Subject: two-nozzle head for our bench placement machines

We build small surface-mount machines and rent them to contract assemblers and training workshops. We need a dual-nozzle pick-and-place head, 600 a year. Renters run it two shifts a day and repair it themselves, so worn parts must come off with hex keys while the head stays on the machine. We want ten million strokes from each nozzle.

The nozzles work in turn, never both down. Each needs a 17.5 mm stroke at up to 360 mm/s, a 2 N push anywhere in it, and endless rotation at 1080 degrees a second. Each must hold a 2 g part at 0.6 bar of vacuum, and its tip must take 10 N upward. When the stop button cuts motor power, both nozzles must rise unaided. At start-up the machine must find the raised position and each nozzle's zero angle.

The head bolts to our gantry bracket with four M4 screws from behind, 46 mm apart across and 18 mm in height. The bracket ends 4 mm above the upper pair. Raised tips should hang 80 to 90 mm below the lower pair. Nozzles are Juki 504: shank 6.98 mm, nose 4.99 mm, retaining groove, 16 mm flange, 1 mm tip bore, 3 mm sprung tip. Our changer grips the flange, and the head must collect and leave nozzles by its own stroke. The machine supplies 24 V, stepper drivers up to 1.5 A a phase, sensor inputs, and switched vacuum in 4 mm hose.

The room is 130 mm wide, 105 deep and 175 high with both nozzles up, cables included. The gantry carries at most 1 kg.

Parts and labour should stay under 200 euros. We assume a general precision shop with sheet-metal, casting, moulding, printing and machining suppliers, and the usual catalogue sources.

---

**What the numbers ask of the head**

1. **Vacuum sets the acceleration.** At 0.6 bar a 1 mm bore holds 0.785 mm² × 0.06 N/mm² = 0.047 N. A 2 g part weighs 0.02 N, so it drops above about 14 m/s² upward. I plan 360 mm/s in 40 ms, which is 9 m/s² and needs 0.038 N.

2. **The changer sets the lifting force.** I estimate 4.6 N to pull a nozzle out of its detent, still to be tested. The head must lift with clearly more than that near the bottom of the stroke.

**Two nozzles, one lift motor**

3. **One motor serves both.** The nozzles take turns, so with two lift motors each would idle at least half the time. The second one would add 0.31 kg to a head of about 0.86 kg, which breaks the 1 kg limit, and it costs another motor and driver.

4. **A rocker pushes and springs return.** A belt loop clamped to both slides would also need one motor, but its slides balance each other and would stay put when power is cut. Here a two-armed rocker sits on the motor shaft. The falling roller pushes one slide down, and the other slide stays up on its own spring.

5. **The arms are 23 mm long and swing 50 degrees.** This gives 23 × sin 50° = 17.6 mm. At 0.22 N m running torque the roller pushes 9.6 N when level. After the spring, at least 5.4 N is left, near 28 degrees. A 30 mm arm would leave only 1.7 N at the bottom, short of the 2 N push.

6. **Direct drive is enough.** Spring and push together need 0.15 N m at worst. Spring and acceleration also need about 0.15 N m: 0.116 for the spring, and 0.039 for about 1×10⁻⁴ kg m² at 390 rad/s². A 42 mm stepper of 0.44 N m holding torque at 1.2 A covers both. A gearbox some 27 mm long would make the head about 111 mm deep, over the limit.

**Rising without power**

7. **Each slide has a long extension spring beside its rail.** It is 0.6 mm music wire with 78 coils, 0.285 N/mm, 54 mm free and 67.9 mm fitted. It pulls 4 N raised and 9 N at full stroke. The moving side weighs 1.6 N, so 7.2 N is left 17 mm down, against the changer's 4.6 N.

8. **A rubber ring stops both slides.** It sits on a bush on the centre line, and each slide has a sloping shoulder that meets it. A flanged screw at the foot of each rail stops the carriage at 22.6 mm, 5 mm beyond the working stroke.

**Keeping the nozzles upright**

9. **Size 9 ball rails guide the slides.** A 10 N push at the tip acts about 22 mm ahead of the rail. Over the 18.9 mm steel block that makes a couple of about 12 N, against a rating of 1.86 kN. Plain bushes would be cheaper, but their play grows over ten million strokes.

10. **Edges square the head.** A land 17 mm wide and 1.5 mm high on the plate locates both 9 mm rails, 26 mm apart. A lip on each slide does the same against its carriage. The carriage passes 0.5 mm above the land.

**Turning the nozzle and passing air through it**

11. **A hollow-shaft 20 mm stepper stands on each slide.** Air runs through its 2.5 mm bore. A belt-driven spindle could have its own thrust bearing, but adds pulleys, bearings and mass. The spindle is about 40 g. Taken as if all at 8 mm radius, it needs under 2.5 mN m to reach 1080 degrees a second in 20 ms. The motor gives 9 mN m running.

12. **A rotary fitting joins the hose.** It is rated 500 rpm against 180 rpm needed. A brass tube connects it to the shaft. The fitting ends 139 mm above the raised tips, which leaves 36 mm of height for the hose to bend.

13. **Balls hold the nozzle.** Four 2.5 mm balls in a steel holder are pressed into the nozzle's groove by a silicone sleeve. The changer needs no latch, and a nozzle changes by hand.

**Finding zero**

14. **Four slotted light barriers do it.** A flag on each slide leaves its beam 4 mm down, which is 10 degrees of rocker. The rocker's zero lies midway between the two edges. A vane on each spindle crosses a second sensor once a turn.

15. **Cables hang in loops beside the plate,** away from the rocker. The width allows it. Clamps at the plate's top corners hand them to the host, and one under each lower sensor's screws holds the turn motor's cable. Hex keys open them all; a cable tie would have to be cut at a repair.

**Making 600 a year**

- Back plate, slides, rocker: milled 6061-T6, anodised. A casting die would be spread over few heads, and the rail seats would still need milling. The cost aim decides this.
- Upper cable clamps: milled 6061-T6, tumbled to round the edges that touch the cables, anodised.
- Stop bush and hub spacer: turned 6061-T6. Air tubes: turned brass. Holders: turned free-cutting steel, blackened.
- Flags, index vanes and lower cable clamps: laser-cut and bent 304 sheet, the clamps tumbled too. Roller spacers: laser-cut only.
- Return springs: coiled music wire with looped ends.
- Bought: motors, rails, rollers, sensors, fittings, nozzles, seals, clamp pads, balls, pins and screws.

**Putting it together**

1. Drive the spring pins into the plate and screw the lift motor on from the front.
2. Push the rails against the land and tighten them. Move each carriage aside for the screw it covers.
3. Pass each anchor screw through its spring's lower loop and into the slide. Screw the slides to the carriages.
4. Fit the stop, hub spacer and rocker. Hook up the springs, then fit upper sensors and flags.
5. Fit each turn motor with its air tube, vane and fitting. Screw it from below and add the lower sensor and its cable clamp, with their screws still loose.
6. Fit holders, nozzles and plugs. Hold each lower sensor down, push its clamp up against the cable and tighten the screws. Lay all cables behind the plate's top corners, screw the upper clamps over them, and tie up the spare leads. Find the switching points and test each air path with the tip blocked.

Screws on the rocker, slides and cable clamps get removable threadlocker.

**Check against the brief**

- Stroke 17.5 mm: to be tested. The geometry gives 17.6, and the roller's rubber tyre may yield by more than the 0.1 to spare. The host can then swing the rocker a degree further, since the slide's end stop is 5 mm away.
- One nozzle down at a time, and endless rotation: met, by the rocker and the rotary fittings.
- Push 2 N: met at the slide, 5.4 N at the worst angle before rail friction. The tip yields about 3 mm into its cushion before it passes on 2 N. So the tip has 2 N only down to 14.6 mm; for the rest the rocker must swing further, with the stop moved clear of the roller.
- 360 mm/s and 1080 degrees a second: torque suffices on paper; to be tested. At constant rocker speed the slide slows to about 230 mm/s at the bottom.
- 2 g at 0.6 bar: met at rest; to be tested in motion. On the rocker's arc the 40 ms ramp peaks near 11 m/s², still below 14. But a slide that rebounds from the buffer is pulled up by its spring at 2.4 N / 0.16 kg = 15 m/s². That can drop the part, so the host's program must brake the rocker to rest at level, on the same ramp, whenever a part is held. This slows the cycle a little.
- 10 N at the tip: not shown. There is no margin, because that is the turn motor bearings' limit, which the maker must confirm. To hold a lowered slide against it, the lift motor needs up to 0.32 N m, which it has at standstill but not running. At full holding torque a crash past the 3 mm cushion can reach 0.44 N m / 14.8 mm − 7.4 N = 22 N. This stays open: limiting the lift motor to 17.4 N × 0.0148 m = 0.26 N m would prevent it, but not hold the 10 N. The spindle needs a thrust bearing, unless the buyer lets a pushed slide yield.
- Rising without power: to be tested. The net lift is weakest at the top, 2.4 N. A slide freed at the bottom gains up to 86 mJ and can meet the buffer near 1 m/s, with eight times the energy of a normal stop. That may squeeze the buffer's 2 mm wall solid. At the normal stop's 36 N in 0.7 mm it takes about 1.8 mm, so the wall must be thicker.
- Raised position and zero angle: met by the four sensors. There are no encoders, so a lost step shows only when a flag or vane next passes its sensor.
- Gantry: met for screws and tips, not shown for the motor. Tips hang 83.5 mm below the lower screws, and the motor clears the bracket by 0.35 mm as drawn. M4 clearance holes can take 0.25 mm of that, so the buyer must give the tolerance of the bracket's edge. The lift motor's spare leads hang behind the plate and must be tied clear of the bracket.
- Nozzle changing: to be tested. The socket has 0.02 mm of play on the shank, so bought nozzles should be measured before holders are turned.
- Drivers and supply: met, 1.2 A at most against 1.5 A, on 24 V; the fittings take 4 mm hose.
- Room: met, about 117 × 93 × 157 mm with cables, against 130 × 105 × 175 mm. The hoses still have to be drawn.
- Mass 1 kg: met, estimated 0.86 kg.
- Hex-key repair on the machine: missed for the rotary fitting, which needs an 8 mm spanner. The spare fitting therefore comes already screwed into an air tube with its vane, which hex keys free once the lower sensor is off. That makes a dearer spare, and it must still be tried whether the sealant on the motor's shaft lets the old tube go by hand; until then the need stays missed. Hex keys free the moving cables from their clamps; this loosens the lower sensor, so that nozzle's zero angle must then be set again. Hex keys free the other worn parts too, but a return spring is slow: nozzle, holder, lower sensor, turn motor and slide come off first.
- Ten million strokes: to be tested. The spring loops see about 830 MPa (16FD/πd³) before their curvature is counted and 970 MPa after, about 40% of the wire's strength. The roller tyres wear, and the moving cables flex, so cables rated for it must be chosen.
- 200 euros: not costed. One ungeared lift motor, catalogue guides and no casting tools serve it. Parts prices and labour must be added up before release.

design.py (build123d, millimetres) builds the pieces and their assembly, and ends with product, the parts list, where each made piece names the folder of its shop programs. Its other words: bodies: what moves as one, the first standing still; joins: how the copies of a body hold; joints: a tree, each at 0 in the pose drawn; flexible: thin and springy; stops: copies that meet at the end of a range; followers: pushed along until they touch; springs: their two ends; cables: drawn only; order: each copy with the way it comes from, and how far; show: about six seconds of the product at work; stands: false if it is held, hung or bolted down; mounted: what a wall, door or bench holds; part_of: the larger machine; in_place: wound, tied or threaded where it sits; yearly: how many are made in a year; spec: the ratings, loads, sizes and flows of such a product; drives: what moves each axis; tools: tool points with their payload. Part 1 of 2:

FILE: design.py
"""Dual-nozzle pick-and-place head.

One stepper swings a rocker; the falling roller pushes one of two slides down against its spring.
Each slide carries a hollow-shaft stepper that turns a sprung vacuum nozzle.
x points forward from the back plate's front face; heights (_Z) count from the plate's lower edge.
"""
from collections import namedtuple
from math import cos, dist, radians, sin, sqrt, tan

from build123d import *

HANG = 22  # the plate's lower edge stands this far above the raised tips
LEFT, RIGHT = SIDES = (-1, 1)
EDGE = 0.3  # broken edges and lead-ins
CLEAR = {2: 2.4, 2.5: 2.9, 3: 3.4}  # clearance holes
PITCH = {2: 0.4, 2.5: 0.45, 3: 0.5, 4: 0.7, 5: 0.8}
CAP_HEAD = {2: (3.8, 1.5), 2.5: (4.5, 2), 3: (5.5, 2.5)}  # ISO 4762: diameter, key
BUTTON_HEAD = {3: (5.7, 1.65, 2), 4: (7.6, 2.2, 2.5), 5: (9.5, 2.75, 3)}  # ISO 7380: diameter, height, key
SINK_D, SINK_DEPTH = 6, 3.2  # counterbore for an M3 cap screw

# Motors: NEMA 17 flange for the lift, NEMA 8 flanges for the spindles
Stepper = namedtuple("Stepper", "side length front rear corner stack_corner holes screw pilot pilot_h "
                                "rotor yoke pole coil overhang bearing bearing_w")
LIFT = Stepper(42.3, 39.5, 9, 10, 4.5, 7.2, 31, 3, 22, 2, 22, 36, 3.5, 9, 3.5, 16, 5)
TURN = Stepper(20, 36.5, 6, 6, 1, 1.4, 16, 2, 15, 1.5, 10, 17.4, 1.6, 4, 2, 9, 3)
SHAFT_D, SHAFT_FLAT, FLAT_L = 5, 0.3, 4  # flats for the set screws
POLES, ROTOR_TEETH, AIR_GAP = 8, 50, 0.1
BEARING_BACK, END_PLAY = 1, 0.05  # from the stack to each bearing, and from there to the rotor's hub
SEAM_W, SEAM_DEPTH, SEAM_PITCH = 0.5, 0.06, 1  # every second seam of the laminations
LIFT_SHAFT_L, LIFT_MOUTH = 20, 8
AIR_BORE = 2.5
TURN_NOSE, TURN_TAIL = 12, 8  # the hollow shaft's ends
TURN_TAP = 2.5  # NEMA 8: the flange's M2 holes are free to this depth, above the tie screws' tips
SOCKET_W, SOCKET_H, SOCKET_T, SOCKET_OUT = 9.2, 7, 3.4, 1.8
PLUG_IN, PLUG_OUT = 3.5, 0.8

# Back plate
PLATE_W, PLATE_H, PLATE_T, CORNER = 58, 125, 6, 1
NOSE_W, NOSE_H, NOSE_R = 44, 17.5, 5
EAR_W, EAR_L, EAR_R = 62, 26, 3
PILOT_BORE = LIFT.pilot + 0.05
GANTRY_Y, GANTRY_Z = 23, (61.5, 79.5)  # M4, for the gantry's bracket
TOP_HOLE_Y, TOP_HOLE_Z = 24.3, 122  # for the upper cable clamps' screws
CENTRE_HOLE_D, CENTRE_HOLE_Z = 4, (10, 20)
BACK_HOLE_D, BACK_HOLE_Z = 5.5, 59
EAR_TAP, EAR_DRILL = 6, 7.5

# Rails and carriages: miniature size 9
RAIL_Y, RAIL_W, RAIL_H, RAIL_WAIST = 13, 9, 6.5, 7.4
RAIL_END, RAIL_PITCH, RAIL_HOLES, RAIL_SINK = 8.5, 20, 4, 3.5
RAIL_L = 2 * RAIL_END + (RAIL_HOLES - 1) * RAIL_PITCH
RAIL_HOLE_Z = [RAIL_END + k * RAIL_PITCH for k in range(RAIL_HOLES)]
CARRIAGE_Z, CARRIAGE_H, CARRIAGE_W, CARRIAGE_L, CARRIAGE_STEEL = 49, 10, 20, 28.9, 18.9
CARRIAGE_ACROSS, CARRIAGE_ALONG, CARRIAGE_TAP, CARRIAGE_GAP = 15, 10, 3, 2
END_STOP_D = 6.9
# Each rail is pushed against a land on the plate, and each slide's lip against its carriage
DATUM_H, LAND_Z, LAND_R = 1.5, (24, 74), 2
LAND_W, LIP_Y = 2 * RAIL_Y - RAIL_W, RAIL_Y - CARRIAGE_W / 2
SLIDE_TRAVEL = CARRIAGE_Z - CARRIAGE_L / 2 - RAIL_END - END_STOP_D / 2

# Rocker and rollers
ROCKER_Z, ARM, SWING = 105, 23, 50
ROCKER_X, ROCKER_H, ROCKER_T, ROCKER_END, ROCKER_R = 9.3, 11, 4.5, 4, 4
HUB_W, HUB_T = 14, 7
ROCKER_BORE = SHAFT_D + 0.02
# A tube between the hub and the inner ring of the motor's front bearing sets the rocker on its shaft
HUB_SPACER_D, HUB_SPACER_BORE = 7, 5.1
HUB_SPACER_X = LIFT.bearing_w + BEARING_BACK - LIFT.front - PLATE_T
HUB_SPACER_L = ROCKER_X - HUB_T - HUB_SPACER_X
ROLLER_BORE, ROLLER_D, ROLLER_W, ROLLER_RING = 4, 13, 5, 6.9  # bearing 624, with a groove for the tyre
TYRE_BORE, TYRE_CORD = 11, 2
SPACER_D, SPACER_BORE, SPACER_T = 6.5, 4.3, 0.5
ROLLER_X = ROCKER_X + SPACER_T

# Upper stop: a rubber ring on the bush's neck takes a slide at 360 mm/s in 0.7 mm, with about 36 N
STOP_Z, STOP_D, STOP_L, STOP_SCREW = 81.5, 11, 14.8, 5
STOP_BORE, STOP_NECK, BUFFER_L = 5.1, 7, 7

# Slides
NOZZLE_X, NOZZLE_Y = 26.5, 15.5
SLIDE_Z, SLIDE_T, SLIDE_IN, SLIDE_OUT = 23, 4.5, 1.2, PLATE_W / 2
SLIDE_TOP, SLIDE_FACE = ROCKER_Z - TYRE_BORE / 2 - TYRE_CORD, CARRIAGE_H + SLIDE_T
NOTCH_Y, NOTCH_R, SHOULDER_ANGLE = 7.2, 4, 20  # the shoulder lies against the stop's buffer
FOOT_T, FOOT_R, FOOT_ROOT = 4, 2, 2
FOOT_BORE = TURN.pilot + 0.05
MOTOR_Z = SLIDE_Z + FOOT_T
CARRIAGE_SINK = 3
SIDE_TAP, SIDE_DRILL = 6, 7.5

# Light barriers of the EE-SX67 kind: T-shaped on the plate, close-mounting on the slides
SENSOR_W, SENSOR_L, SENSOR_T, SLOT_W, SLOT_DEPTH = 13.4, 22.2, 6.4, 5, 9
TAB_L, TAB_T, LUG_T = 3.8, 1.2, 3
WINDOW_W, WINDOW_L, WINDOW_AT = 5.5, 1.8, 0.7  # in the tab, for the plug's catch
TERMINAL_L, TERMINAL_W, TERMINAL_T, TERMINAL_PITCH = 6.2, 1.6, 0.4, 2.54
HOME_Z, HOME_HOLES, HOME_LUG = 95.5, 19, 15.5
INDEX_Z, INDEX_HOLES, INDEX_X = 77.5, 7, 18.3
HOME_Y = EAR_W / 2 + SENSOR_W / 2
INDEX_LUG, INDEX_REACH = SLIDE_OUT - NOZZLE_Y, INDEX_X - (CARRIAGE_H + SLIDE_T / 2)

# Flags
FLAG_T, FLAG_R, FLAG_IN, FLAG_Z, FLAG_H = 0.6, 0.6, 11, 85, 11.5
VANE_L, VANE_H, VANE_RELIEF = 9.5, 14.5, 1.8
FLAG_SCREW_Y, FLAG_SCREW_Z = (15.5, 23), 91
FLAG_OUT = HOME_Y + FLAG_T / 2

# Return springs of music wire: 0.285 N/mm, 4 N raised and 9 N at full stroke, on a slide of 1.6 N.
# With a nozzle's flange in a changer, 17 down, they lift with 7.2 N. The loops bear 970 MPa, about 40% of the wire's strength.
SPRING_D, SPRING_WIRE, SPRING_COILS, SPRING_FREE = 4.5, 0.6, 78, 54
SPRING_Y, PIN_Z, ANCHOR_Z = 26, 94.5, 29.5
PIN_D, PIN_L, PIN_OUT, PIN_NECK, PIN_NECK_W, PIN_NECK_X = 3, 8, 3.6, 1.5, 1, 2.4  # driven home on a step in its hole
PIN_VENT = 2.5
ANCHOR_D, ANCHOR_L, ANCHOR_HEAD, ANCHOR_HEAD_H = 3, 5, 5, 2  # the lower loop lies on a smooth shoulder, under the head
ANCHOR_THREAD, ANCHOR_THREAD_L = 2, 4
HOOK_TOP = (PIN_NECK_X, PIN_Z + (PIN_NECK + SPRING_WIRE) / 2)
HOOK_LOW = (CARRIAGE_H - ANCHOR_L + SPRING_WIRE / 2, ANCHOR_Z - (ANCHOR_D + SPRING_WIRE) / 2)
SPRING_L = round(dist(HOOK_TOP, HOOK_LOW), 1)

# Air tube and rotary fitting (M5 stud, push-in port for 4 mm tube)
TUBE_Z, TUBE_L, TUBE_D, TUBE_HUB_D, TUBE_HUB_L = 64.5, 19.5, 7.5, 10, 5.5
TUBE_SEAT = MOTOR_Z + TURN.length + TURN_TAIL - TUBE_Z
SPINDLE_BORE = SHAFT_D + 0.03
STUD_D, STUD_L, PORT_TAP, PORT_DRILL = 5, 3, 4.2, 5.5
TUBE_BORE = 1.6
INDEX_VANE_T, INDEX_VANE_R, INDEX_VANE_LEG, INDEX_VANE_TIP, INDEX_ANGLE = 0.5, 0.5, 5, 9.6, -35
INDEX_VANE_W = 3.5  # covers the whole 2 x 0.8 window of the EE-SX674
INDEX_FLAT = 3.3  # the vane's leg lies on a flat this far from the axis, up against its shoulder
INDEX_VANE_H = INDEX_Z - TUBE_Z - 1
FITTING_Z, GASKET_T, HEX_AF, HEX_TOP = TUBE_Z + TUBE_L, 0.5, 8, 5.5
RACE_Z, RACE_D, RACE_W, SPIGOT_D = (6.5, 10), 8, 3, 4
BARREL_Z, BARREL_D, WAIST_Z, PORT_D, PORT_TOP = 9.5, 12, 17.5, 10.5, 30.5
HOSE_D, RELEASE_D, RELEASE_TOP = 4, 9.5, 33

# Holder, for Juki 500-series nozzles
HOLDER_Z, HOLDER_L, HOLDER_D, HOLDER_BORE = 3, 21.5, 10, SHAFT_D + 0.01
WAIST_D, WAIST_FROM, WAIST_TO = 9.5, 0.8, 8.5
SOCKET_D, SOCKET_DEPTH, NIPPLE_DEPTH = 7, 7.2, 10.6
HOLDER_SEAT, HOLDER_WAY = MOTOR_Z - TURN_NOSE - HOLDER_Z, 3  # the shaft's end stands on a web, which sets the tip's height
SEAL_CORD, SEAL_GROOVE_D, SEAL_GROOVE_W, SEAL_H = 1, 6.75, 1.3, (8.7, 13.7)  # squeezed 12% and greased: 1 N of drag
# The sleeve presses each ball with 1.3 N, 1.5 N when lifted: with the seal's drag the nozzle goes in and out with 4.6 N
BALL_D, BALLS, BALL_H, BALL_R = 2.5, 4, 4.5, 4.5
BALL_HOLE, BALL_MOUTH, BALL_SEAT_R = 2.6, 2.3, 3.9
HOLDER_SCREW_H, HOLDER_ANGLE = 17, 270
SLEEVE_H, SLEEVE_L, SLEEVE_BORE, SLEEVE_D, BULGE_R = 0.3, 10.5, 9.2, 11.4, 2.5

# Nozzle: a bought Juki 504
BODY_D, BODY_L, BOSS_D, BOSS_L = 10, 5.5, 8, 5
SHANK_D, SHANK_L, NIPPLE_D, NIPPLE_TOP = 6.98, 6.8, 4.99, 10.3
RAMP, GROOVE_D, GROOVE_LOW = 20, 6.3, 3.4  # the balls climb the shank's cone and the groove's flank at this angle
LEAD_IN = 1.1
# The guide screw is tight on its head; its hardened pin crosses a slot in the plunger and ends in the far wall
GUIDE_D, GUIDE_L, GUIDE_H, GUIDE_HEAD, GUIDE_SINK, GUIDE_FLOOR = 2, 1.5, -2.7, 4, 4.2, 3.5
GUIDE_PIN, GUIDE_PIN_L = 1, 6.5
LAPPED = 0.01  # play of the plunger in its bore and of the pin in its slot: the tip keeps +-0.015 and +-0.2 degrees
FLANGE_D, FLANGE_T, CUP_D, CUP_L, CUP_EDGE, CUP_HOLE, DRAFT = 16, 1.6, 11.6, 6.6, 1.3, 4.2, 1
COLLAR_BORE, ROOT_R = BOSS_D, 0.4
BARREL_BORE, BARREL_FLOOR, STEM_D, STEM_HOLE = 3.5, 1, 2.4, 2.6
PLUNGER_Z, PLUNGER_L, PLUNGER_WAY, CUSHION = -13.7, 23.7, 2.8, 3
SEAT_D, SEAT_RIM, SEAT_L = 4.2, 0.6, 1.8
TIP_L, TIP_ROOT, TIP_D, TIP_BORE, TANG_D, TANG_L = 6.5, 2.7, 1.5, 1, 1.8, 5
CUSHION_D, CUSHION_WIRE, CUSHION_COILS = 3.7, 0.3, 6  # 9.5 long when free, 0.3 N/mm: 1 to 2 N
CUSHION_L = HOLDER_Z - BODY_L - BOSS_L - PLUNGER_Z
TIP_Z = PLUNGER_Z - SEAT_L - TIP_L

CABLE_D = 2
SENSOR_PLUG_W, SENSOR_PLUG_L, BOOT_D, BOOT_L = 13, 7.5, 2.8, 2
# Upper cable clamps, behind the plate: a rubber pad, squeezed from 1 to 0.8, presses on three stacked cables
CLAMP_W, CLAMP_ROOF, CLAMP_IN, CLAMP_WALL = 5, 2, 2.8, 1.5
CLAMP_CABLE, CHANNEL_W, PAD_W, PAD_T = 4.1, 2.4, 2, 0.8
PLATE_CABLE_Y = TOP_HOLE_Y + CLAMP_CABLE
# Lower cable clamps, of sheet: the play in their holes lets them squeeze the cable by 0.2
CLIP_T, CLIP_R, CLIP_W, CLIP_TONGUE = 1, 1, 5.2, 3.4
SLIDE_CLAMP_Y, HOST_Z = 36, 127

# The hank of leads behind the plate
HANK_X, HANK_Y, TIE_Z, TIE_R, TIE_PITCH, TIE_WIRE = -38, 27.5, (60, 67), 3.2, 2.2, 1.3

SPINDLE_TURN = {LEFT: -85, RIGHT: 155}  # where the air tubes' set screws point
NOZZLE_TURN = {LEFT: -80, RIGHT: -25}  # where the guide screws point

UP = (Align.CENTER, Align.CENTER, Align.MIN)
DOWN = (Align.CENTER, Align.CENTER, Align.MAX)


def half_section(points):
    """A sketch of (radius, height) points, to revolve about z."""
    with BuildSketch(Plane.XZ) as section:
        Polygon(*points, align=None)
    return section.sketch


def radial(r, z, angle=0):
    """A place on a round piece, with its z pointing outward."""
    way = (cos(radians(angle)), sin(radians(angle)), 0)
    return Location(Plane((r * way[0], r * way[1], z), (0, 0, 1), way))


def mirrored(points):
    return [(s * a, b) for s in SIDES for a, b in points]


def square(pitch, at=(0, 0)):
    return [(at[0] + a * pitch / 2, at[1] + b * pitch / 2) for a in SIDES for b in SIDES]


# ---------------------------------------------------------------- frame and slides
EAR_BLEND = sqrt(EAR_R ** 2 - (EAR_R - (EAR_W - PLATE_W) / 2) ** 2)
EAR_LOW, EAR_TOP = HOME_Z - EAR_L / 2, HOME_Z + EAR_L / 2
PLATE_EDGE = [  # the right half, upward; a third number is the radius of a hollow arc that ends at the point
    (NOSE_W / 2 - CORNER, 0), (NOSE_W / 2, CORNER), (NOSE_W / 2, NOSE_H - NOSE_R), (NOSE_W / 2 + NOSE_R, NOSE_H, NOSE_R),
    (PLATE_W / 2 - CORNER, NOSE_H), (PLATE_W / 2, NOSE_H + CORNER), (PLATE_W / 2, EAR_LOW - EAR_BLEND), (EAR_W / 2, EAR_LOW, EAR_R),
    (EAR_W / 2, EAR_TOP), (PLATE_W / 2, EAR_TOP + EAR_BLEND, EAR_R), (PLATE_W / 2, PLATE_H - CORNER), (PLATE_W / 2 - CORNER, PLATE_H)]
PLATE_M3 = mirrored([(RAIL_Y, z) for z in RAIL_HOLE_Z])
PLATE_M4 = mirrored([(GANTRY_Y, z) for z in GANTRY_Z])
SPRING_PINS = mirrored([(SPRING_Y, PIN_Z)])
PLATE_HOLES = {PIN_VENT: SPRING_PINS, CLEAR[2.5]: mirrored([(TOP_HOLE_Y, TOP_HOLE_Z)]),
               CENTRE_HOLE_D: [(0, z) for z in CENTRE_HOLE_Z], BACK_HOLE_D: mirrored([(RAIL_Y, BACK_HOLE_Z)])}
LIFT_SCREWS = square(LIFT.holes, (0, ROCKER_Z))
HOME_SCREW_Z = [HOME_Z + s * HOME_HOLES / 2 for s in SIDES]


def make_back_plate():
    """Lies on its back, the front face at z = 0."""
    with BuildPart() as plate:
        with BuildSketch():
            with BuildLine():
                path = [(0, 0), *PLATE_EDGE, (0, PLATE_H)]
                for start, end in zip(path, path[1:]):
                    if len(end) == 3:
                        RadiusArc(start[:2], end[:2], end[2])
                    else:
                        Line(start[:2], end)
                mirror(about=Plane.YZ)
            make_face()
        extrude(amount=-PLATE_T)
        chamfer([e for f in plate.faces().filter_by(Plane.XY) for e in f.edges()], EDGE)
        with BuildSketch(), Locations((0, sum(LAND_Z) / 2)):
            RectangleRounded(LAND_W, LAND_Z[1] - LAND_Z[0], LAND_R)
        extrude(amount=DATUM_H)
        chamfer(plate.faces().sort_by(Axis.Z)[-1].edges(), EDGE)
        with Locations((0, ROCKER_Z)):
            Hole(PILOT_BORE / 2)
        with Locations(Location((0, ROCKER_Z, -PLATE_T), (180, 0, 0))):
            CounterSinkHole(PILOT_BORE / 2, PILOT_BORE / 2 + EDGE, 1, 90)
        with Locations(*LIFT_SCREWS):
            CounterBoreHole(CLEAR[3] / 2, SINK_D / 2, SINK_DEPTH)
        for d, places in [(3, PLATE_M3), (4, PLATE_M4), (STOP_SCREW, [(0, STOP_Z)]), *PLATE_HOLES.items()]:
            with Locations(*places):
                Hole(d / 2)
        with Locations(*SPRING_PINS):
            Hole(PIN_D / 2, PIN_L - PIN_OUT)
        with Locations(*[Plane((s * EAR_W / 2, z, -PLATE_T / 2), z_dir=(s, 0, 0)) for s in SIDES for z in HOME_SCREW_Z]):
            CounterBoreHole((3 - PITCH[3]) / 2, 3 / 2, EAR_TAP, EAR_DRILL)
    return plate.part


def shoulder_z(y):
    """Height of the slide's shoulder, a tangent to the stop's buffer."""
    return STOP_Z - STOP_D / 2 / cos(radians(SHOULDER_ANGLE)) + y * tan(radians(SHOULDER_ANGLE))


SLIDE_EDGE = [(SLIDE_IN, SLIDE_Z), (SLIDE_OUT, SLIDE_Z), (SLIDE_OUT, SLIDE_TOP), (NOTCH_Y, SLIDE_TOP),
              (NOTCH_Y, shoulder_z(NOTCH_Y)), (SLIDE_IN, shoulder_z(SLIDE_IN))]
CARRIAGE_SCREWS = [(RAIL_Y + a * CARRIAGE_ACROSS / 2, CARRIAGE_Z + b * CARRIAGE_ALONG / 2) for a in SIDES for b in SIDES]
INDEX_SCREW_Z = [INDEX_Z + s * INDEX_HOLES / 2 for s in SIDES]
FOOT_AXIS = NOZZLE_X - CARRIAGE_H
FOOT_END = FOOT_AXIS + TURN.side / 2


def slide(side):
    """Lies on its back at z = 0, with the plate's x and y; the motor's foot stands up from its lower end."""
    underside = Plane.XZ.offset(-SLIDE_Z)
    with BuildPart() as bracket:
        with BuildSketch() as outline:
            Polygon(*SLIDE_EDGE, align=None)
            fillet(outline.vertices().sort_by_distance((NOTCH_Y, shoulder_z(NOTCH_Y), 0))[0], NOTCH_R)
        extrude(amount=SLIDE_T)
        with BuildSketch():
            Polygon((SLIDE_IN, SLIDE_Z), (LIP_Y, SLIDE_Z), (LIP_Y, shoulder_z(LIP_Y)), (SLIDE_IN, shoulder_z(SLIDE_IN)), align=None)
        extrude(amount=-DATUM_H)
        with BuildSketch(underside) as foot:
            Polygon((SLIDE_IN, 0), (SLIDE_OUT, 0), (SLIDE_OUT, SLIDE_T), (SLIDE_IN, SLIDE_T), align=None)
            with Locations((NOZZLE_Y, FOOT_END / 2)):
                Rectangle(TURN.side, FOOT_END)
            fillet(foot.vertices().group_by(Axis.Y)[-1], FOOT_R)
            fillet(foot.vertices().group_by(Axis.Y)[1].sort_by(Axis.X)[1:3], FOOT_ROOT)
        extrude(amount=-FOOT_T)
        with Locations(underside):
            with Locations((NOZZLE_Y, FOOT_AXIS)):
                Hole(FOOT_BORE / 2, FOOT_T)
            with Locations(*square(TURN.holes, (NOZZLE_Y, FOOT_AXIS))):
                Hole(CLEAR[TURN.screw] / 2, FOOT_T)
        with Locations((0, 0, SLIDE_T)):
            with Locations(*CARRIAGE_SCREWS):
                CounterBoreHole(CLEAR[3] / 2, SINK_D / 2, CARRIAGE_SINK, SLIDE_T)
            with Locations(*[(y, FLAG_SCREW_Z) for y in FLAG_SCREW_Y]):
                Hole(3 / 2, SLIDE_T)
            with Locations((SPRING_Y, ANCHOR_Z)):
                Hole(ANCHOR_THREAD / 2, SLIDE_T)
        with Locations(*[Plane((SLIDE_OUT, z, SLIDE_T / 2), z_dir=(1, 0, 0)) for z in INDEX_SCREW_Z]):
            CounterBoreHole((2.5 - PITCH[2.5]) / 2, 2.5 / 2, SIDE_TAP, SIDE_DRILL)
        if side == LEFT:
            mirror(about=Plane.YZ, mode=Mode.REPLACE)
    return bracket.part


def make_left_slide():
    return slide(LEFT)


def make_right_slide():
    return slide(RIGHT)


def flag(side):
    """The leg that is screwed to the slide lies on z = 0; the vane hangs back from its outer end."""
    with BuildPart() as sheet:
        with BuildSketch(Plane.XZ.offset(-FLAG_Z)) as section:
            Polygon((FLAG_IN, 0), (FLAG_OUT - FLAG_T, 0), (FLAG_OUT - FLAG_T, FLAG_T - VANE_L), (FLAG_OUT, FLAG_T - VANE_L),
                    (FLAG_OUT, FLAG_T), (FLAG_IN, FLAG_T), align=None)
            fillet(section.vertices().sort_by_distance((FLAG_OUT - FLAG_T, 0, 0))[0], FLAG_R)
            fillet(section.vertices().sort_by_distance((FLAG_OUT, FLAG_T, 0))[0], FLAG_R + FLAG_T)
        extrude(amount=-FLAG_H)
        with Locations((HOME_Y, FLAG_Z, FLAG_T - VANE_RELIEF)):
            Box(FLAG_T, VANE_H, VANE_L - VANE_RELIEF, align=(Align.CENTER, Align.MIN, Align.MAX))
        with Locations(*[(y, FLAG_SCREW_Z, FLAG_T) for y in FLAG_SCREW_Y]):
            Hole(CLEAR[3] / 2)
        if side == LEFT:
            mirror(about=Plane.YZ, mode=Mode.REPLACE)
    return sheet.part


def make_left_flag():
    return flag(LEFT)


def make_right_flag():
    return flag(RIGHT)


def make_rocker():
    """The front face is at z = 0, the hub behind it."""
    with BuildPart() as rocker:
        with BuildSketch():
            RectangleRounded(2 * (ARM + ROCKER_END), ROCKER_H, ROCKER_R)
        extrude(amount=-ROCKER_T)
        Box(HUB_W, ROCKER_H, HUB_T, align=DOWN)
        Hole(ROCKER_BORE / 2)
        with Locations(Location((0, 0, -HUB_T), (180, 0, 0))):
            CounterSinkHole(ROCKER_BORE / 2, ROCKER_BORE / 2 + EDGE, 1, 90)
        with Locations(*mirrored([(ARM, 0)])):
            Hole(ROLLER_BORE / 2)
        with Locations(Plane((0, ROCKER_H / 2, -HUB_T / 2), z_dir=(0, 1, 0))):  # set screw
            Hole(3 / 2, ROCKER_H / 2)
    return rocker.part


def ring(outer, inner, length):
    with BuildPart() as tube:
        with BuildSketch():
            Circle(outer / 2)
            Circle(inner / 2, mode=Mode.SUBTRACT)
        extrude(amount=length)
    return tube.part


def make_roller_spacer():
    return ring(SPACER_D, SPACER_BORE, SPACER_T)


def make_hub_spacer():
    return ring(HUB_SPACER_D, HUB_SPACER_BORE, HUB_SPACER_L)


def make_stop_bush():
    """The buffer sits on its neck, between the shoulder and the screw's head."""
    with BuildPart() as bush:
        Cylinder(STOP_D / 2, STOP_L - BUFFER_L, align=UP)
        Cylinder(STOP_NECK / 2, STOP_L, align=UP)
        chamfer(bush.edges().sort_by(Axis.Z)[-1], EDGE)
        Hole(STOP_BORE / 2)
    return bush.part


def make_stop_buffer():
    return ring(STOP_D, STOP_NECK, BUFFER_L)


def make_return_spring():
    return ring(SPRING_D, SPRING_D - 2 * SPRING_WIRE, SPRING_L)


# ---------------------------------------------------------------- spindles
def make_air_tube():
    """Joins the motor's hollow shaft to the rotary fitting, and carries the index vane."""
    with BuildPart() as tube:
        Cylinder(TUBE_HUB_D / 2, TUBE_HUB_L, align=UP)
        Cylinder(TUBE_D / 2, TUBE_L, align=UP)
        chamfer(tube.edges().filter_by(GeomType.CIRCLE).group_by(SortBy.RADIUS)[-1], EDGE)
        with Locations((0, 0, TUBE_L)):
            Hole(TUBE_BORE / 2)
            CounterBoreHole((STUD_D - PITCH[STUD_D]) / 2, STUD_D / 2, PORT_TAP, PORT_DRILL)
        with Locations(Rotation(180, 0, 0)):
            CounterSinkHole(SPINDLE_BORE / 2, SPINDLE_BORE / 2 + EDGE, TUBE_SEAT, 90)
        with Locations(radial(0, TUBE_HUB_L / 2)):
            Cylinder(3 / 2, TUBE_HUB_D, align=UP, mode=Mode.SUBTRACT)
        with Locations(radial(INDEX_FLAT, INDEX_VANE_H + INDEX_VANE_LEG / 2, INDEX_ANGLE)):
            Box(INDEX_VANE_LEG, TUBE_D, 1, align=UP, mode=Mode.SUBTRACT)
    return tube.part


def make_index_vane():
    """The spindle's axis is z. The blade lies on z = 0 and points along x; the leg stands up against the air tube."""
    heel, knee = INDEX_FLAT, INDEX_FLAT + INDEX_VANE_T
    with BuildPart() as vane:
        with BuildSketch(Plane.XZ) as section:
            Polygon((heel, 0), (INDEX_VANE_TIP, 0), (INDEX_VANE_TIP, INDEX_VANE_T), (knee, INDEX_VANE_T),
                    (knee, INDEX_VANE_LEG), (heel, INDEX_VANE_LEG), align=None)
            fillet(section.vertices().sort_by_distance((knee, INDEX_VANE_T, 0))[0], INDEX_VANE_R)
            fillet(section.vertices().sort_by_distance((heel, 0, 0))[0], INDEX_VANE_R + INDEX_VANE_T)
        extrude(amount=INDEX_VANE_W / 2, both=True)
    return vane.part


def make_holder():
    """Its mouth is at z = 0. The balls' holes narrow inward, so the balls stay in when the nozzle is out."""
    bore, web, socket, outside = HOLDER_BORE / 2, HOLDER_WAY / 2, SOCKET_D / 2, HOLDER_D / 2
    with BuildPart() as holder:
        revolve(half_section([
            (socket + EDGE, 0), (outside, 0), (outside, WAIST_FROM), (WAIST_D / 2, WAIST_FROM), (WAIST_D / 2, WAIST_TO), (outside, WAIST_TO),
            (outside, HOLDER_L - EDGE), (outside - EDGE, HOLDER_L), (bore + EDGE, HOLDER_L), (bore, HOLDER_L - EDGE),
            (bore, HOLDER_SEAT), (web, HOLDER_SEAT), (web, NIPPLE_DEPTH), (bore, NIPPLE_DEPTH),
            (bore, SOCKET_DEPTH + EDGE), (bore + EDGE, SOCKET_DEPTH), (socket, SOCKET_DEPTH), (socket, EDGE)]))
        with Locations(*[(0, 0, h) for h in SEAL_H]):
            Cylinder(SEAL_GROOVE_D / 2, SEAL_GROOVE_W, mode=Mode.SUBTRACT)
        with Locations(*[radial(outside, BALL_H, k * 360 / BALLS) for k in range(BALLS)]):
            CounterBoreHole(BALL_MOUTH / 2, BALL_HOLE / 2, outside - BALL_SEAT_R, outside / 2)
        with Locations(radial(0, HOLDER_SCREW_H)):
            Cylinder(3 / 2, HOLDER_D, align=UP, mode=Mode.SUBTRACT)
    return holder.part


def make_sleeve():
    """A length of clear 9 x 11 hose that bulges over the balls; its bore is drawn part stretched"""
    with BuildPart() as sleeve:
        with Locations((0, 0, SLEEVE_H)):
            Cylinder(SLEEVE_D / 2, SLEEVE_L, align=UP)
        with Locations((0, 0, BALL_H)), PolarLocations(BALL_R + BALL_D / 2 - BULGE_R - 0.1, BALLS):
            Sphere(BULGE_R + 0.7, rotation=(0, 0, 180))
            Sphere(BULGE_R, rotation=(0, 0, 180), mode=Mode.SUBTRACT)
        Hole(SLEEVE_BORE / 2)
    return sleeve.part


# ---------------------------------------------------------------- bought: nozzle
def flank(r):
    """Height at radius r of the groove's upper flank, on which the balls bear and draw the nozzle home."""
    return BALL_H + (BALL_D / 2 - (BALL_R - r) * cos(radians(RAMP))) / sin(radians(RAMP))


def make_nozzle_body():
    """The shoulder that meets the holder is at z = 0."""
    bore, nipple, shank, boss, low = BARREL_BORE / 2, NIPPLE_D / 2, SHANK_D / 2, BOSS_D / 2, -BODY_L - BOSS_L
    groove = GROOVE_D / 2
    with BuildPart() as body:
        revolve(half_section([
            (STEM_HOLE / 2, low), (boss - ROOT_R, low), (boss, low + ROOT_R), (boss, -BODY_L), (BODY_D / 2, -BODY_L), (BODY_D / 2, 0), (shank, 0),
            (shank, GROOVE_LOW), (groove, GROOVE_LOW + shank - groove), (groove, flank(groove)), (shank, flank(shank)),
            (shank, SHANK_L - LEAD_IN), (shank - LEAD_IN * tan(radians(RAMP)), SHANK_L), (nipple, SHANK_L),
            (nipple, NIPPLE_TOP - 2 * EDGE), (nipple - EDGE, NIPPLE_TOP), (bore, NIPPLE_TOP),
            (bore, low + BARREL_FLOOR), (STEM_HOLE / 2, low + BARREL_FLOOR)]))
        with Locations(radial(BODY_D / 2, GUIDE_H)):
            CounterBoreHole(GUIDE_D / 2, GUIDE_SINK / 2, BODY_D / 2 - GUIDE_FLOOR, BODY_D / 2)
        with Locations(radial(BODY_D / 2, GUIDE_H, 180)):
            CounterSinkHole(GUIDE_PIN / 2, GUIDE_PIN / 2 + EDGE / 2, BODY_D / 2, 90)
    return body.part


def make_nozzle_collar():
    """The flange by which a nozzle changer grips the nozzle; its top is at z = 0."""
    lean = tan(radians(DRAFT))
    cup = CUP_D / 2 - lean * (CUP_L - CUP_EDGE - FLANGE_T)
    with BuildPart() as collar:
        revolve(half_section([
            (COLLAR_BORE / 2 + EDGE, 0), (FLANGE_D / 2, 0), (FLANGE_D / 2 - lean * FLANGE_T, -FLANGE_T), (CUP_D / 2, -FLANGE_T),
            (cup, CUP_EDGE - CUP_L), (cup - CUP_EDGE, -CUP_L), (CUP_HOLE / 2, -CUP_L), (CUP_HOLE / 2, -BOSS_L),
            (COLLAR_BORE / 2, -BOSS_L), (COLLAR_BORE / 2, -EDGE)]))
        roots = [(CUP_D / 2, 0, -FLANGE_T), (COLLAR_BORE / 2, 0, -BOSS_L)]
        fillet([collar.edges().filter_by(GeomType.CIRCLE).sort_by(lambda e: e.distance_to(root))[0] for root in roots], ROOT_R)
    return collar.part


def make_plunger():
    """Its shoulder rests on the body's floor; the slot's lower end meets the guide pin when the cushion is used up."""
    head, shoulder, pin = (BARREL_BORE - LAPPED) / 2, CUSHION_L + BARREL_FLOOR, HOLDER_Z + GUIDE_H - PLUNGER_Z
    slot, socket = GUIDE_PIN + CUSHION + EDGE, TANG_L - SEAT_L
    with BuildPart() as plunger:
        revolve(half_section([
            (TANG_D / 2, 0), (STEM_D / 2, 0), (STEM_D / 2, shoulder), (head, shoulder), (head, PLUNGER_L), (PLUNGER_WAY / 2, PLUNGER_L),
            (PLUNGER_WAY / 2, shoulder + BARREL_FLOOR), (TIP_D / 2, shoulder + BARREL_FLOOR), (TIP_D / 2, socket), (TANG_D / 2, socket)]))
        with BuildSketch(Plane.YZ), Locations((0, pin - GUIDE_PIN / 2 - CUSHION + slot / 2)):
            SlotOverall(slot, GUIDE_PIN + LAPPED, rotation=90)
        extrude(amount=BARREL_BORE, both=True, mode=Mode.SUBTRACT)
    return plunger.part


def make_guide_screw():
    with BuildPart() as screw:
        Cylinder(GUIDE_HEAD / 2, 1.3, align=UP)
        fillet(screw.edges().sort_by(Axis.Z)[-1], 0.6)
        with Locations((0, 0, 1.3)):
            Box(2 * GUIDE_HEAD, 0.5, 0.6, rotation=(0, 0, -30), align=DOWN, mode=Mode.SUBTRACT)
        Cylinder(GUIDE_D / 2, GUIDE_L, align=DOWN)
        Cylinder(GUIDE_PIN / 2, GUIDE_L + GUIDE_PIN_L, align=DOWN)
    return screw.part


def make_spring_seat():
    with BuildPart() as seat:
        revolve(half_section([(TANG_D / 2, 0), (SEAT_D / 2, 0), (SEAT_D / 2, -SEAT_RIM), (TIP_ROOT / 2, -SEAT_L), (TANG_D / 2, -SEAT_L)]))
    return seat.part


def make_tip():
    """Its tang passes through the spring seat into the plunger."""
    with BuildPart() as tip:
        revolve(half_section([(TIP_BORE / 2, -TIP_L), (TIP_D / 2, -TIP_L), (TIP_ROOT / 2, 0), (TANG_D / 2, 0), (TANG_D / 2, TANG_L), (TIP_BORE / 2, TANG_L)]))
    return tip.part


def make_cushion_spring():
    """Its closed end coils are left off"""
    rise = CUSHION_L - CUSHION_WIRE
    with BuildPart() as spring:
        with BuildLine():
            coils = Helix(rise / CUSHION_COILS, rise, (CUSHION_D - CUSHION_WIRE) / 2, (0, 0, CUSHION_WIRE / 2))
        with BuildSketch(Plane(coils @ 0, z_dir=coils % 0)):
            Circle(CUSHION_WIRE / 2)
        sweep(is_frenet=True)
    return spring.part


# ---------------------------------------------------------------- bought: motors (flange at z = 0, body below)
def frame_section(side, corner):
    with BuildSketch() as section:
        Rectangle(side, side)
        chamfer(section.vertices(), corner)
    return section.sketch


def stack_length(m):
    return m.length - m.front - m.rear


def end_cap(m, length, hole, screw_hole):
    """Outer face at z = 0; inside are the bearing's seat and the room for the coils' ends."""
    with BuildPart() as cap:
        extrude(frame_section(m.side, m.corner), amount=-length)
        chamfer(cap.faces().sort_by(Axis.Z)[-1].edges(), EDGE)
        with BuildSketch(Plane.XY.offset(-length)):
            Circle(m.yoke / 2)
            Circle(m.rotor / 2 + AIR_GAP, mode=Mode.SUBTRACT)
        extrude(amount=m.overhang + 0.5, mode=Mode.SUBTRACT)
        with Locations((0, 0, -length)):
            Cylinder(m.bearing / 2, m.bearing_w + BEARING_BACK, align=UP, mode=Mode.SUBTRACT)
            Cylinder(m.yoke / 2, BEARING_BACK / 2, align=UP, mode=Mode.SUBTRACT)  # clears the rotor
        Hole(hole / 2)
        with Locations(*square(m.holes)):
            Hole(screw_hole / 2)
    return cap.part


def front_cap(m, mouth):
    with BuildPart() as cap:
        add(end_cap(m, m.front, mouth, m.screw))
        add(ring(m.pilot, mouth, m.pilot_h))
    return cap.part


def stator(m, dotted=False):
    """The laminated stack with its eight poles, from z = 0 down; dotted: a row of notches runs down its front."""
    shoe = m.rotor / 2 + AIR_GAP
    with BuildPart() as stack:
        with BuildSketch():
            add(frame_section(m.side, m.stack_corner))
            Circle(m.yoke / 2, mode=Mode.SUBTRACT)
            Circle(shoe * 1.1)
            with PolarLocations(0, POLES // 2):
                Rectangle(m.yoke + 1, m.pole)
            with PolarLocations(0, POLES // 2, 45):
                Rectangle(m.yoke + 1, m.pole)
            Circle(shoe, mode=Mode.SUBTRACT)
            with PolarLocations(shoe, POLES, 180 / POLES):
                Rectangle(shoe / 2, m.pole / 2, mode=Mode.SUBTRACT)
            with Locations(*square(m.holes)):
                Circle(m.screw / 2 + 0.1, mode=Mode.SUBTRACT)
        extrude(amount=-stack_length(m))
        seams = [-k * SEAM_PITCH for k in range(1, int(stack_length(m) / SEAM_PITCH))]
        with BuildSketch(*[Plane.XZ.rotated((0, 0, 90 * k)) for k in range(4)]), Locations(*[(m.side / 2, z) for z in seams]):
            Polygon((-SEAM_DEPTH, 0), (SEAM_DEPTH, -SEAM_W), (SEAM_DEPTH, SEAM_W), align=None)
        extrude(amount=m.side / 2, both=True, mode=Mode.SUBTRACT)
        if dotted:
            with Locations(*[(m.side / 2, 0, z + SEAM_PITCH / 2) for z in seams]):
                Box(0.3, 0.8, 0.3, mode=Mode.SUBTRACT)
    return stack.part


def windings(m):
    inner, outer = (m.rotor / 2 + AIR_GAP) * 1.12, sqrt(m.yoke ** 2 - m.coil ** 2) / 2 - 0.1
    with BuildPart() as coils:
        with BuildSketch(*[Plane(radial(inner, -stack_length(m) / 2, k * 360 / POLES)) for k in range(POLES)]):
            RectangleRounded(stack_length(m) + 2 * m.overhang, m.coil, m.coil / 3)
            Rectangle(stack_length(m), m.pole, mode=Mode.SUBTRACT)
        extrude(amount=outer - inner)
    return coils.part


def rotor(m):
    """Two toothed cups, half a tooth apart, with the magnet between them; the hub lies between the bearings' inner rings."""
    cup, tooth = stack_length(m) / 2 - 0.5, m.rotor / 32
    with BuildPart() as cups:
        for top, shift in ((0, 0), (cup - stack_length(m), 180 / ROTOR_TEETH)):
            with BuildSketch(Plane.XY.offset(top)):
                Circle(m.rotor / 2 - tooth)
                with PolarLocations(m.rotor / 2 - tooth, ROTOR_TEETH, shift):
                    Rectangle(2 * tooth, 0.8 * tooth)
            extrude(amount=-cup)
        Cylinder(m.rotor / 2 - 2 * tooth, stack_length(m), align=DOWN)
        with Locations((0, 0, -stack_length(m) / 2)):
            Cylinder(SHAFT_D / 2 + 0.5, stack_length(m) + 2 * (BEARING_BACK - END_PLAY))
        Hole(SHAFT_D / 2)
    return cups.part


def bearing(bore, outside, width):
    """A shielded ball bearing in one piece"""
    with BuildPart() as rings:
        add(ring(outside, bore, width))
        with Locations((0, 0, 0), (0, 0, width - 0.2)):
            add(ring(outside - (outside - bore) / 4, bore + (outside - bore) / 4, 0.2), mode=Mode.SUBTRACT)
    return rings.part


def cross_screw(d, length, head, height):
    with BuildPart() as screw:
        Cylinder(head / 2, height, align=UP)
        fillet(screw.edges().sort_by(Axis.Z)[-1], height * 0.6)
        Cylinder(d / 2, length, align=DOWN)
        with Locations((0, 0, height)), PolarLocations(0, 2, 0, 180):
            Box(head * 0.55, head * 0.14, height * 0.7, align=DOWN, mode=Mode.SUBTRACT)
    return screw.part


TIE_SINK, LEAD_WAY = 2.5, (8, 4)
LIFT_TIE_L, TURN_TIE_L = 32, TURN.length - TURN_TAP


def make_lift_motor_front_cap():
    return front_cap(LIFT, LIFT_MOUTH)


def make_lift_motor_rear_cap():
    with BuildPart() as cap:
        add(end_cap(LIFT, LIFT.rear, 7.5, LIFT.screw + 0.2))
        with Locations(*square(LIFT.holes)):
            Hole(SINK_D / 2, TIE_SINK)
        with Locations((0, LIFT.side / 2, -LIFT.rear)):
            Box(LEAD_WAY[0], LIFT.side - LIFT.yoke + 2, LEAD_WAY[1], align=UP, mode=Mode.SUBTRACT)  # the leads leave here
    return cap.part


def make_lift_motor_stator():
    return stator(LIFT)


def make_lift_motor_windings():
    return windings(LIFT)


def make_lift_motor_rotor():
    return rotor(LIFT)


def make_lift_motor_bearing():
    return bearing(SHAFT_D + 0.02, LIFT.bearing, LIFT.bearing_w)


def make_lift_motor_screw():
    return cross_screw(LIFT.screw, LIFT_TIE_L, 5, 2)


def make_lift_motor_shaft():
    tail = LIFT.length - LIFT.rear + LIFT.bearing_w + BEARING_BACK
    with BuildPart() as shaft:
        with Locations((0, 0, -tail)):
            Cylinder(SHAFT_D / 2, tail + LIFT_SHAFT_L, align=UP)
        chamfer(shaft.edges().filter_by(GeomType.CIRCLE), EDGE)
        with Locations(radial(SHAFT_D / 2 - SHAFT_FLAT, PLATE_T + ROCKER_X - HUB_T / 2, 90)):
            Box(FLAT_L, SHAFT_D, 1, align=UP, mode=Mode.SUBTRACT)
    return shaft.part


def make_turn_motor_front_cap():
    return front_cap(TURN, SHAFT_D + 1)


def make_turn_motor_rear_cap():
    """Two cheeks at its front hold the socket."""
    with BuildPart() as cap:
        add(end_cap(TURN, TURN.rear, SHAFT_D + 1, TURN.screw + 0.2))
        with Locations((TURN.side / 2 + SOCKET_OUT, 0, -TURN.rear)):
            Box(SOCKET_T, SOCKET_W + 1.6, SOCKET_H, align=(Align.MAX, Align.CENTER, Align.MIN))
            Box(SOCKET_T, SOCKET_W, SOCKET_H, align=(Align.MAX, Align.CENTER, Align.MIN), mode=Mode.SUBTRACT)
    return cap.part


def make_turn_motor_socket():
    """Six ways at 1.25, keyed; it opens upward."""
    with BuildPart() as socket:
        Box(SOCKET_T, SOCKET_W, SOCKET_H, align=UP)
        with Locations((0, 0, SOCKET_H)):
            Box(SOCKET_T - 1, SOCKET_W - 1, PLUG_IN, align=DOWN, mode=Mode.SUBTRACT)
        with Locations(*[(SOCKET_T / 2, s * 2.5, SOCKET_H - 2) for s in SIDES]):
            Box(1.2, 1, 1, mode=Mode.SUBTRACT)  # windows for the plug's catches
        with Locations((SOCKET_T / 2, 0, 0)):
            Box(1.2, SOCKET_W, 2.4, align=UP, mode=Mode.SUBTRACT)
            with Locations((-0.6, 0, 0.4)), GridLocations(1, 1.25, 1, 6):
                Box(0.8, 0.5, 2, align=UP)  # the pins' solder tails
    return socket.part


def make_turn_motor_stator():
    return stator(TURN, dotted=True)


def make_turn_motor_windings():
    return windings(TURN)


def make_turn_motor_rotor():
    return rotor(TURN)


def make_turn_motor_bearing():
    return bearing(SHAFT_D + 0.02, TURN.bearing, TURN.bearing_w)


def make_turn_motor_screw():
    return cross_screw(TURN.screw, TURN_TIE_L, 3.4, 1.1)


def make_turn_motor_shaft():
    """Drawn as it stands in the head: the flange's face is at z = 0, the body above."""
    with BuildPart() as shaft:
        with Locations((0, 0, -TURN_NOSE)):
            Cylinder(SHAFT_D / 2, TURN_NOSE + TURN.length + TURN_TAIL, align=UP)
        chamfer(shaft.edges().filter_by(GeomType.CIRCLE), EDGE)
        Hole(AIR_BORE / 2)
        with Locations(radial(SHAFT_D / 2 - SHAFT_FLAT, TUBE_Z + TUBE_HUB_L / 2 - MOTOR_Z),
                       radial(SHAFT_D / 2 - SHAFT_FLAT, HOLDER_Z + HOLDER_SCREW_H - MOTOR_Z, HOLDER_ANGLE)):
            Box(FLAT_L, SHAFT_D, 1, align=UP, mode=Mode.SUBTRACT)
    return shaft.part


# ---------------------------------------------------------------- bought: guides, sensors, fittings
def rail_section(play):
    w, waist, h = RAIL_W / 2 + play, RAIL_WAIST / 2 + play, RAIL_H
    half = [(w, -play), (w, 0.52 * h), (waist, 0.64 * h), (waist, 0.72 * h), (w, 0.84 * h), (w, h - EDGE + play), (w - EDGE, h + play)]
    with BuildSketch(Plane.XZ) as section:
        Polygon(*half, *[(-a, b) for a, b in reversed(half)], align=None)
    return section.sketch


def make_rail():
    with BuildPart() as rail:
        extrude(rail_section(0), amount=RAIL_L, dir=(0, 1, 0))
        with Locations(*[(0, z, RAIL_H) for z in RAIL_HOLE_Z]):
            CounterBoreHole(3.5 / 2, SINK_D / 2, RAIL_SINK)
    return rail.part


def make_carriage():
    """Its balls and their return ways are left out"""
    with BuildPart() as carriage:
        with Locations((0, 0, CARRIAGE_GAP)):
            Box(CARRIAGE_W, CARRIAGE_STEEL, CARRIAGE_H - CARRIAGE_GAP, align=UP)
            Box(CARRIAGE_W - 0.6, CARRIAGE_L, CARRIAGE_H - CARRIAGE_GAP - 0.4, align=UP)  # end caps and wipers
        extrude(rail_section(0.04), amount=CARRIAGE_L, both=True, mode=Mode.SUBTRACT)
        with Locations((0, 0, CARRIAGE_H)), GridLocations(CARRIAGE_ACROSS, CARRIAGE_ALONG, 2, 2):
            Hole(3 / 2, CARRIAGE_TAP)
    return carriage.part


def make_roller_inner_ring():
    return ring(ROLLER_RING, ROLLER_BORE, ROLLER_W)


def make_roller_outer_ring():
    """Balls, cage and shields are drawn with it"""
    with BuildPart() as outer:
        add(ring(ROLLER_D, ROLLER_RING + 0.06, ROLLER_W))
        chamfer(outer.edges().filter_by(GeomType.CIRCLE).group_by(SortBy.RADIUS)[-1], EDGE)
        with Locations((0, 0, 0), (0, 0, ROLLER_W)):
            Cylinder(ROLLER_D / 2 - 2, 0.6, mode=Mode.SUBTRACT)  # the shields lie below the rings' faces
        with Locations((0, 0, ROLLER_W / 2)):
            add(make_roller_tyre(), mode=Mode.SUBTRACT)
    return outer.part


def make_roller_tyre():
    return o_ring(TYRE_BORE, TYRE_CORD)


def sensor_fork():
    """The arms' tips are at z = 0, the plug's tab below, on the side of -y."""
    with BuildPart() as fork:
        Box(SENSOR_W, SENSOR_T, SENSOR_L, align=DOWN)
        Box(SLOT_W, SENSOR_T, SLOT_DEPTH, align=DOWN, mode=Mode.SUBTRACT)
        with Locations((0, (TAB_T - SENSOR_T) / 2, -SENSOR_L)):
            Box(SENSOR_W, TAB_T, TAB_L, align=DOWN)
            with Locations((0, 0, -WINDOW_AT)):
                Box(WINDOW_W, TAB_T, WINDOW_L, align=DOWN, mode=Mode.SUBTRACT)
        with Locations(*[(0, s * SENSOR_T / 2, -16) for s in SIDES]):
            Box(4, 1, 3.4, mode=Mode.SUBTRACT)  # the indicator's windows
        with Locations((0, -SENSOR_T / 2, -11.7), (0, -SENSOR_T / 2, -20.7)):
            Box(SENSOR_W - 2.4, 0.3, 2.2, mode=Mode.SUBTRACT)
    return fork.part


def make_home_sensor():
    foot = Plane((-SENSOR_W / 2, 0, -HOME_LUG), (0, 1, 0), (1, 0, 0))
    with BuildPart() as sensor:
        add(sensor_fork())
        with BuildSketch(foot):
            RectangleRounded(HOME_HOLES + SENSOR_T, SENSOR_T, 1)
            with GridLocations(HOME_HOLES, 1, 2, 1):
                Circle(3.2 / 2, mode=Mode.SUBTRACT)
        extrude(amount=LUG_T)
    return sensor.part

def make_index_sensor():
    with BuildPart() as sensor:
        add(sensor_fork())
        with BuildSketch(Plane.XY.offset(-INDEX_LUG)) as foot:
            Rectangle(SENSOR_W, INDEX_REACH + 3.2, align=(Align.CENTER, Align.MIN))
            fillet(foot.vertices().group_by(Axis.Y)[-1], 2)
            with Locations((0, INDEX_REACH)), GridLocations(INDEX_HOLES, 1, 2, 1):
                Circle(CLEAR[2.5] / 2, mode=Mode.SUBTRACT)
        extrude(amount=-LUG_T)
    return sensor.part


def make_sensor_terminals():
    with BuildPart() as terminals:
        with BuildSketch(Plane.XZ.shift_origin((0, 0, -SENSOR_L))) as blades:
            with GridLocations(TERMINAL_PITCH, 1, 4, 1):
                Rectangle(TERMINAL_W, TERMINAL_L, align=(Align.CENTER, Align.MAX))
            chamfer(blades.vertices().group_by(Axis.Y)[0], 0.5)
            with Locations((0, 1.4 - TERMINAL_L)), GridLocations(TERMINAL_PITCH, 1, 4, 1):
                Circle(0.4, mode=Mode.SUBTRACT)
        extrude(amount=TERMINAL_T / 2, both=True)
    return terminals.part


SEAL_Z = RACE_Z[1] + RACE_W + 1.5
CARTRIDGE_TOP = SEAL_Z + 1.5


def make_fitting_stud():
    """The turning part of the rotary fitting; the air tube's end is at z = 0."""
    with BuildPart() as stud:
        with BuildSketch(Plane.XY.offset(GASKET_T)):
            RegularPolygon(HEX_AF / 2, 6, major_radius=False)
        extrude(amount=HEX_TOP - GASKET_T)
        revolve(half_section([(0, GASKET_T), (HEX_AF / 2, GASKET_T), (HEX_AF * 0.6, GASKET_T + 0.5), (HEX_AF * 0.6, HEX_TOP - 0.5),
                              (HEX_AF / 2, HEX_TOP), (0, HEX_TOP)]), mode=Mode.INTERSECT)
        with Locations((0, 0, GASKET_T)):
            Cylinder(STUD_D / 2, STUD_L + GASKET_T, align=DOWN)
            Cylinder(SPIGOT_D / 2, CARTRIDGE_TOP - GASKET_T - 0.2, align=UP)
        Hole(AIR_BORE / 2)
    return stud.part


def make_fitting_gasket():
    """Stainless with a rubber face, drawn as one ring"""
    return ring(TUBE_D - 0.1, STUD_D, GASKET_T)


def make_fitting_cartridge():
    """Holds the two ball races and the seal."""
    spigot, race, low = SPIGOT_D / 2 + 0.2, RACE_D / 2, HEX_TOP + 0.2
    with BuildPart() as cartridge:
        revolve(half_section([
            (spigot, low), (4.4, low), (5, low + 0.6), (5, low + 1.3), (4.7, low + 1.6), (5.3, low + 1.9), (5.3, BARREL_Z), (4.8, BARREL_Z),
            (4.8, CARTRIDGE_TOP), (spigot, CARTRIDGE_TOP)]))
        with Locations(*[(0, 0, z) for z in RACE_Z]):
            Cylinder(race, RACE_W, align=UP, mode=Mode.SUBTRACT)
        with Locations((0, 0, SEAL_Z)):
            Cylinder(SPIGOT_D / 2 + 0.85 * SEAL_CORD, SEAL_GROOVE_W, mode=Mode.SUBTRACT)
    return cartridge.part


def make_fitting_bearing():
    return bearing(SPIGOT_D + 0.02, RACE_D, RACE_W)


def make_fitting_seal():
    return o_ring(SPIGOT_D)


def make_fitting_body():
    barrel, port, hose = BARREL_D / 2, PORT_D / 2, HOSE_D / 2 + 0.05
    with BuildPart() as body:
        revolve(half_section([
            (4.8, BARREL_Z), (barrel - EDGE, BARREL_Z), (barrel, BARREL_Z + EDGE), (barrel, WAIST_Z - 0.6), (barrel - 0.6, WAIST_Z),
            (port - 0.7, WAIST_Z), (port - 0.7, WAIST_Z + 1.2), (port, WAIST_Z + 1.9), (port, PORT_TOP - 0.6), (port - 0.6, PORT_TOP),
            (hose + 1, PORT_TOP), (hose + 1, PORT_TOP - 3.5), (hose + 1.5, PORT_TOP - 3.5), (hose + 1.5, PORT_TOP - 6), (hose, PORT_TOP - 6),
            (hose, WAIST_Z), (AIR_BORE / 2, WAIST_Z),
            (AIR_BORE / 2, CARTRIDGE_TOP), (4.8, CARTRIDGE_TOP)]))
    return body.part


def make_fitting_release_ring():
    hose, rim = HOSE_D / 2 + 0.05, RELEASE_D / 2
    with BuildPart() as release:
        revolve(half_section([
            (hose, PORT_TOP - 5), (hose + 1, PORT_TOP - 5), (hose + 1.5, PORT_TOP - 3.5), (hose + 1, PORT_TOP - 3.5), (hose + 1, PORT_TOP + 0.7),
            (rim, PORT_TOP + 0.7), (rim, RELEASE_TOP - EDGE),
            (rim - EDGE, RELEASE_TOP), (hose + EDGE, RELEASE_TOP), (hose, RELEASE_TOP - EDGE)]))
    return release.part


# ---------------------------------------------------------------- bought: screws, pins, seals
def hex_socket(key, z):
    with BuildSketch(Plane.XY.offset(z)) as socket:
        RegularPolygon(key / 2, 6, major_radius=False)
    return socket.sketch


def shank(d, length):
    with BuildPart() as thread:
        Cylinder(d / 2, length, align=DOWN)
        chamfer(thread.edges().sort_by(Axis.Z)[0], 0.12 * d)
    return thread.part


def cap_screw(d, length):
    head, key = CAP_HEAD[d]
    with BuildPart() as screw:
        Cylinder(head / 2, d, align=UP)
        chamfer(screw.edges().sort_by(Axis.Z)[-1], d / 10)
        extrude(hex_socket(key, d), amount=-0.55 * d, mode=Mode.SUBTRACT)
        add(shank(d, length))
    return screw.part


def button_screw(d, length, flange=0, flange_t=0):
    head, height, key = BUTTON_HEAD[d]
    rim, top = flange_t + 0.15 * height, flange_t + height
    with BuildPart() as screw:
        with BuildSketch(Plane.XZ):
            with BuildLine():
                Polyline((0.62 * key, top), (0, top), (0, 0), (head / 2, 0), (head / 2, rim))
                RadiusArc((head / 2, rim), (0.62 * key, top), -0.6 * head)
            make_face()
        revolve()
        if flange:
            Cylinder(flange / 2, flange_t, align=UP)
        extrude(hex_socket(key, top), amount=-0.6 * height, mode=Mode.SUBTRACT)
        add(shank(d, length))
    return screw.part


def set_screw(length):
    with BuildPart() as screw:
        add(shank(3, length))
        extrude(hex_socket(1.5, 0), amount=-0.39 * length, mode=Mode.SUBTRACT)
    return screw.part


def make_anchor_screw():
    """The face of its shoulder that bears on the slide is at z = 0."""
    with BuildPart() as screw:
        with Locations((0, 0, ANCHOR_L)):
            Cylinder(ANCHOR_HEAD / 2, ANCHOR_HEAD_H, align=UP)
        fillet(screw.edges().sort_by(Axis.Z)[-1], ANCHOR_HEAD_H / 2)
        extrude(hex_socket(2, ANCHOR_L + ANCHOR_HEAD_H), amount=-0.6 * ANCHOR_HEAD_H, mode=Mode.SUBTRACT)
        Cylinder(ANCHOR_D / 2, ANCHOR_L, align=UP)
        add(shank(ANCHOR_THREAD, ANCHOR_THREAD_L))
    return screw.part


def make_spring_pin():
    """The neck for the spring's hook is at z = 0."""
    with BuildPart() as pin:
        with Locations((0, 0, PIN_OUT - PIN_NECK_X)):
            Cylinder(PIN_D / 2, PIN_L, align=DOWN)
        chamfer(pin.edges().filter_by(GeomType.CIRCLE), EDGE)
        with Locations((0, 0, -PIN_NECK_W / 2)):
            add(ring(PIN_D, PIN_NECK, PIN_NECK_W), mode=Mode.SUBTRACT)
    return pin.part


def make_ball():
    with BuildPart() as ball:
        Sphere(BALL_D / 2)
    return ball.part


def o_ring(bore, cord=SEAL_CORD):
    with BuildPart() as seal:
        Torus((bore + cord) / 2, cord / 2)
    return seal.part


def make_o_ring():
    return o_ring(SHAFT_D)


def make_motor_plug():
    """The socket's mouth is at z = 0."""
    with BuildPart() as plug:
        Box(SOCKET_T - 1, SOCKET_W - 1, PLUG_IN, align=DOWN)
        Box(SOCKET_T - 0.6, SOCKET_W, PLUG_OUT, align=UP)
        with Locations(*[((SOCKET_T - 1) / 2, s * 2.5, -2) for s in SIDES]):
            Box(0.6, 0.9, 0.9)  # catches
    return plug.part


def make_sensor_plug():
    """The sensor's end is at z = 0. The tab keys it and takes its catch; its contacts are left out"""
    thick, catch = SENSOR_T - 2 * TAB_T, WINDOW_AT + WINDOW_L
    with BuildPart() as plug:
        Box(SENSOR_PLUG_W, thick, SENSOR_PLUG_L, align=DOWN)
        chamfer(plug.faces().sort_by(Axis.Z)[0].edges(), 2 * EDGE)
        with GridLocations(TERMINAL_PITCH, 1, 4, 1):
            Box(TERMINAL_W + 0.1, TERMINAL_T, TERMINAL_L + EDGE, align=DOWN, mode=Mode.SUBTRACT)
        with BuildSketch(Plane.YZ):
            Polygon((-thick / 2, -WINDOW_AT), (-thick / 2 - 0.5, -catch), (-thick / 2, -catch), align=None)
        extrude(amount=WINDOW_W / 2 - EDGE, both=True)
        with Locations((0, 0, -SENSOR_PLUG_L)):
            Cylinder(BOOT_D / 2, BOOT_L, align=DOWN)  # moulded on the cable
    return plug.part


def slide_clamp(side):
    """Has the plate's x and y. The upright lies on the index sensor's lug; the tongue holds the cable against the sensor's underside."""
    inner, floor = SLIDE_OUT + LUG_T, INDEX_Z - SENSOR_W / 2 - CABLE_D
    outer, end, top = inner + CLIP_T, SLIDE_CLAMP_Y + CLIP_TONGUE / 2, INDEX_SCREW_Z[1] + CLIP_W / 2
    with BuildPart() as sheet:
        with BuildSketch() as section:
            Polygon((inner, floor - CLIP_T), (end, floor - CLIP_T), (end, floor), (outer, floor), (outer, top), (inner, top), align=None)
            fillet(section.vertices().sort_by_distance((outer, floor, 0))[0], CLIP_R)
            fillet(section.vertices().sort_by_distance((inner, floor - CLIP_T, 0))[0], CLIP_R + CLIP_T)
        extrude(amount=CLIP_W)
        with Locations((end, floor, 0)):
            Box(CLIP_TONGUE, CLIP_T, CLIP_W / 2 + INDEX_REACH + SENSOR_T / 2, align=(Align.MAX, Align.MAX, Align.MIN))
        with Locations(*[Plane((outer, z, CLIP_W / 2), z_dir=(1, 0, 0)) for z in INDEX_SCREW_Z]):
            Hole(CLEAR[2.5] / 2, CLIP_T)
        if side == LEFT:
            mirror(about=Plane.YZ, mode=Mode.REPLACE)
    return sheet.part


def make_left_cable_clamp():
    return slide_clamp(LEFT)


def make_right_cable_clamp():
    return slide_clamp(RIGHT)
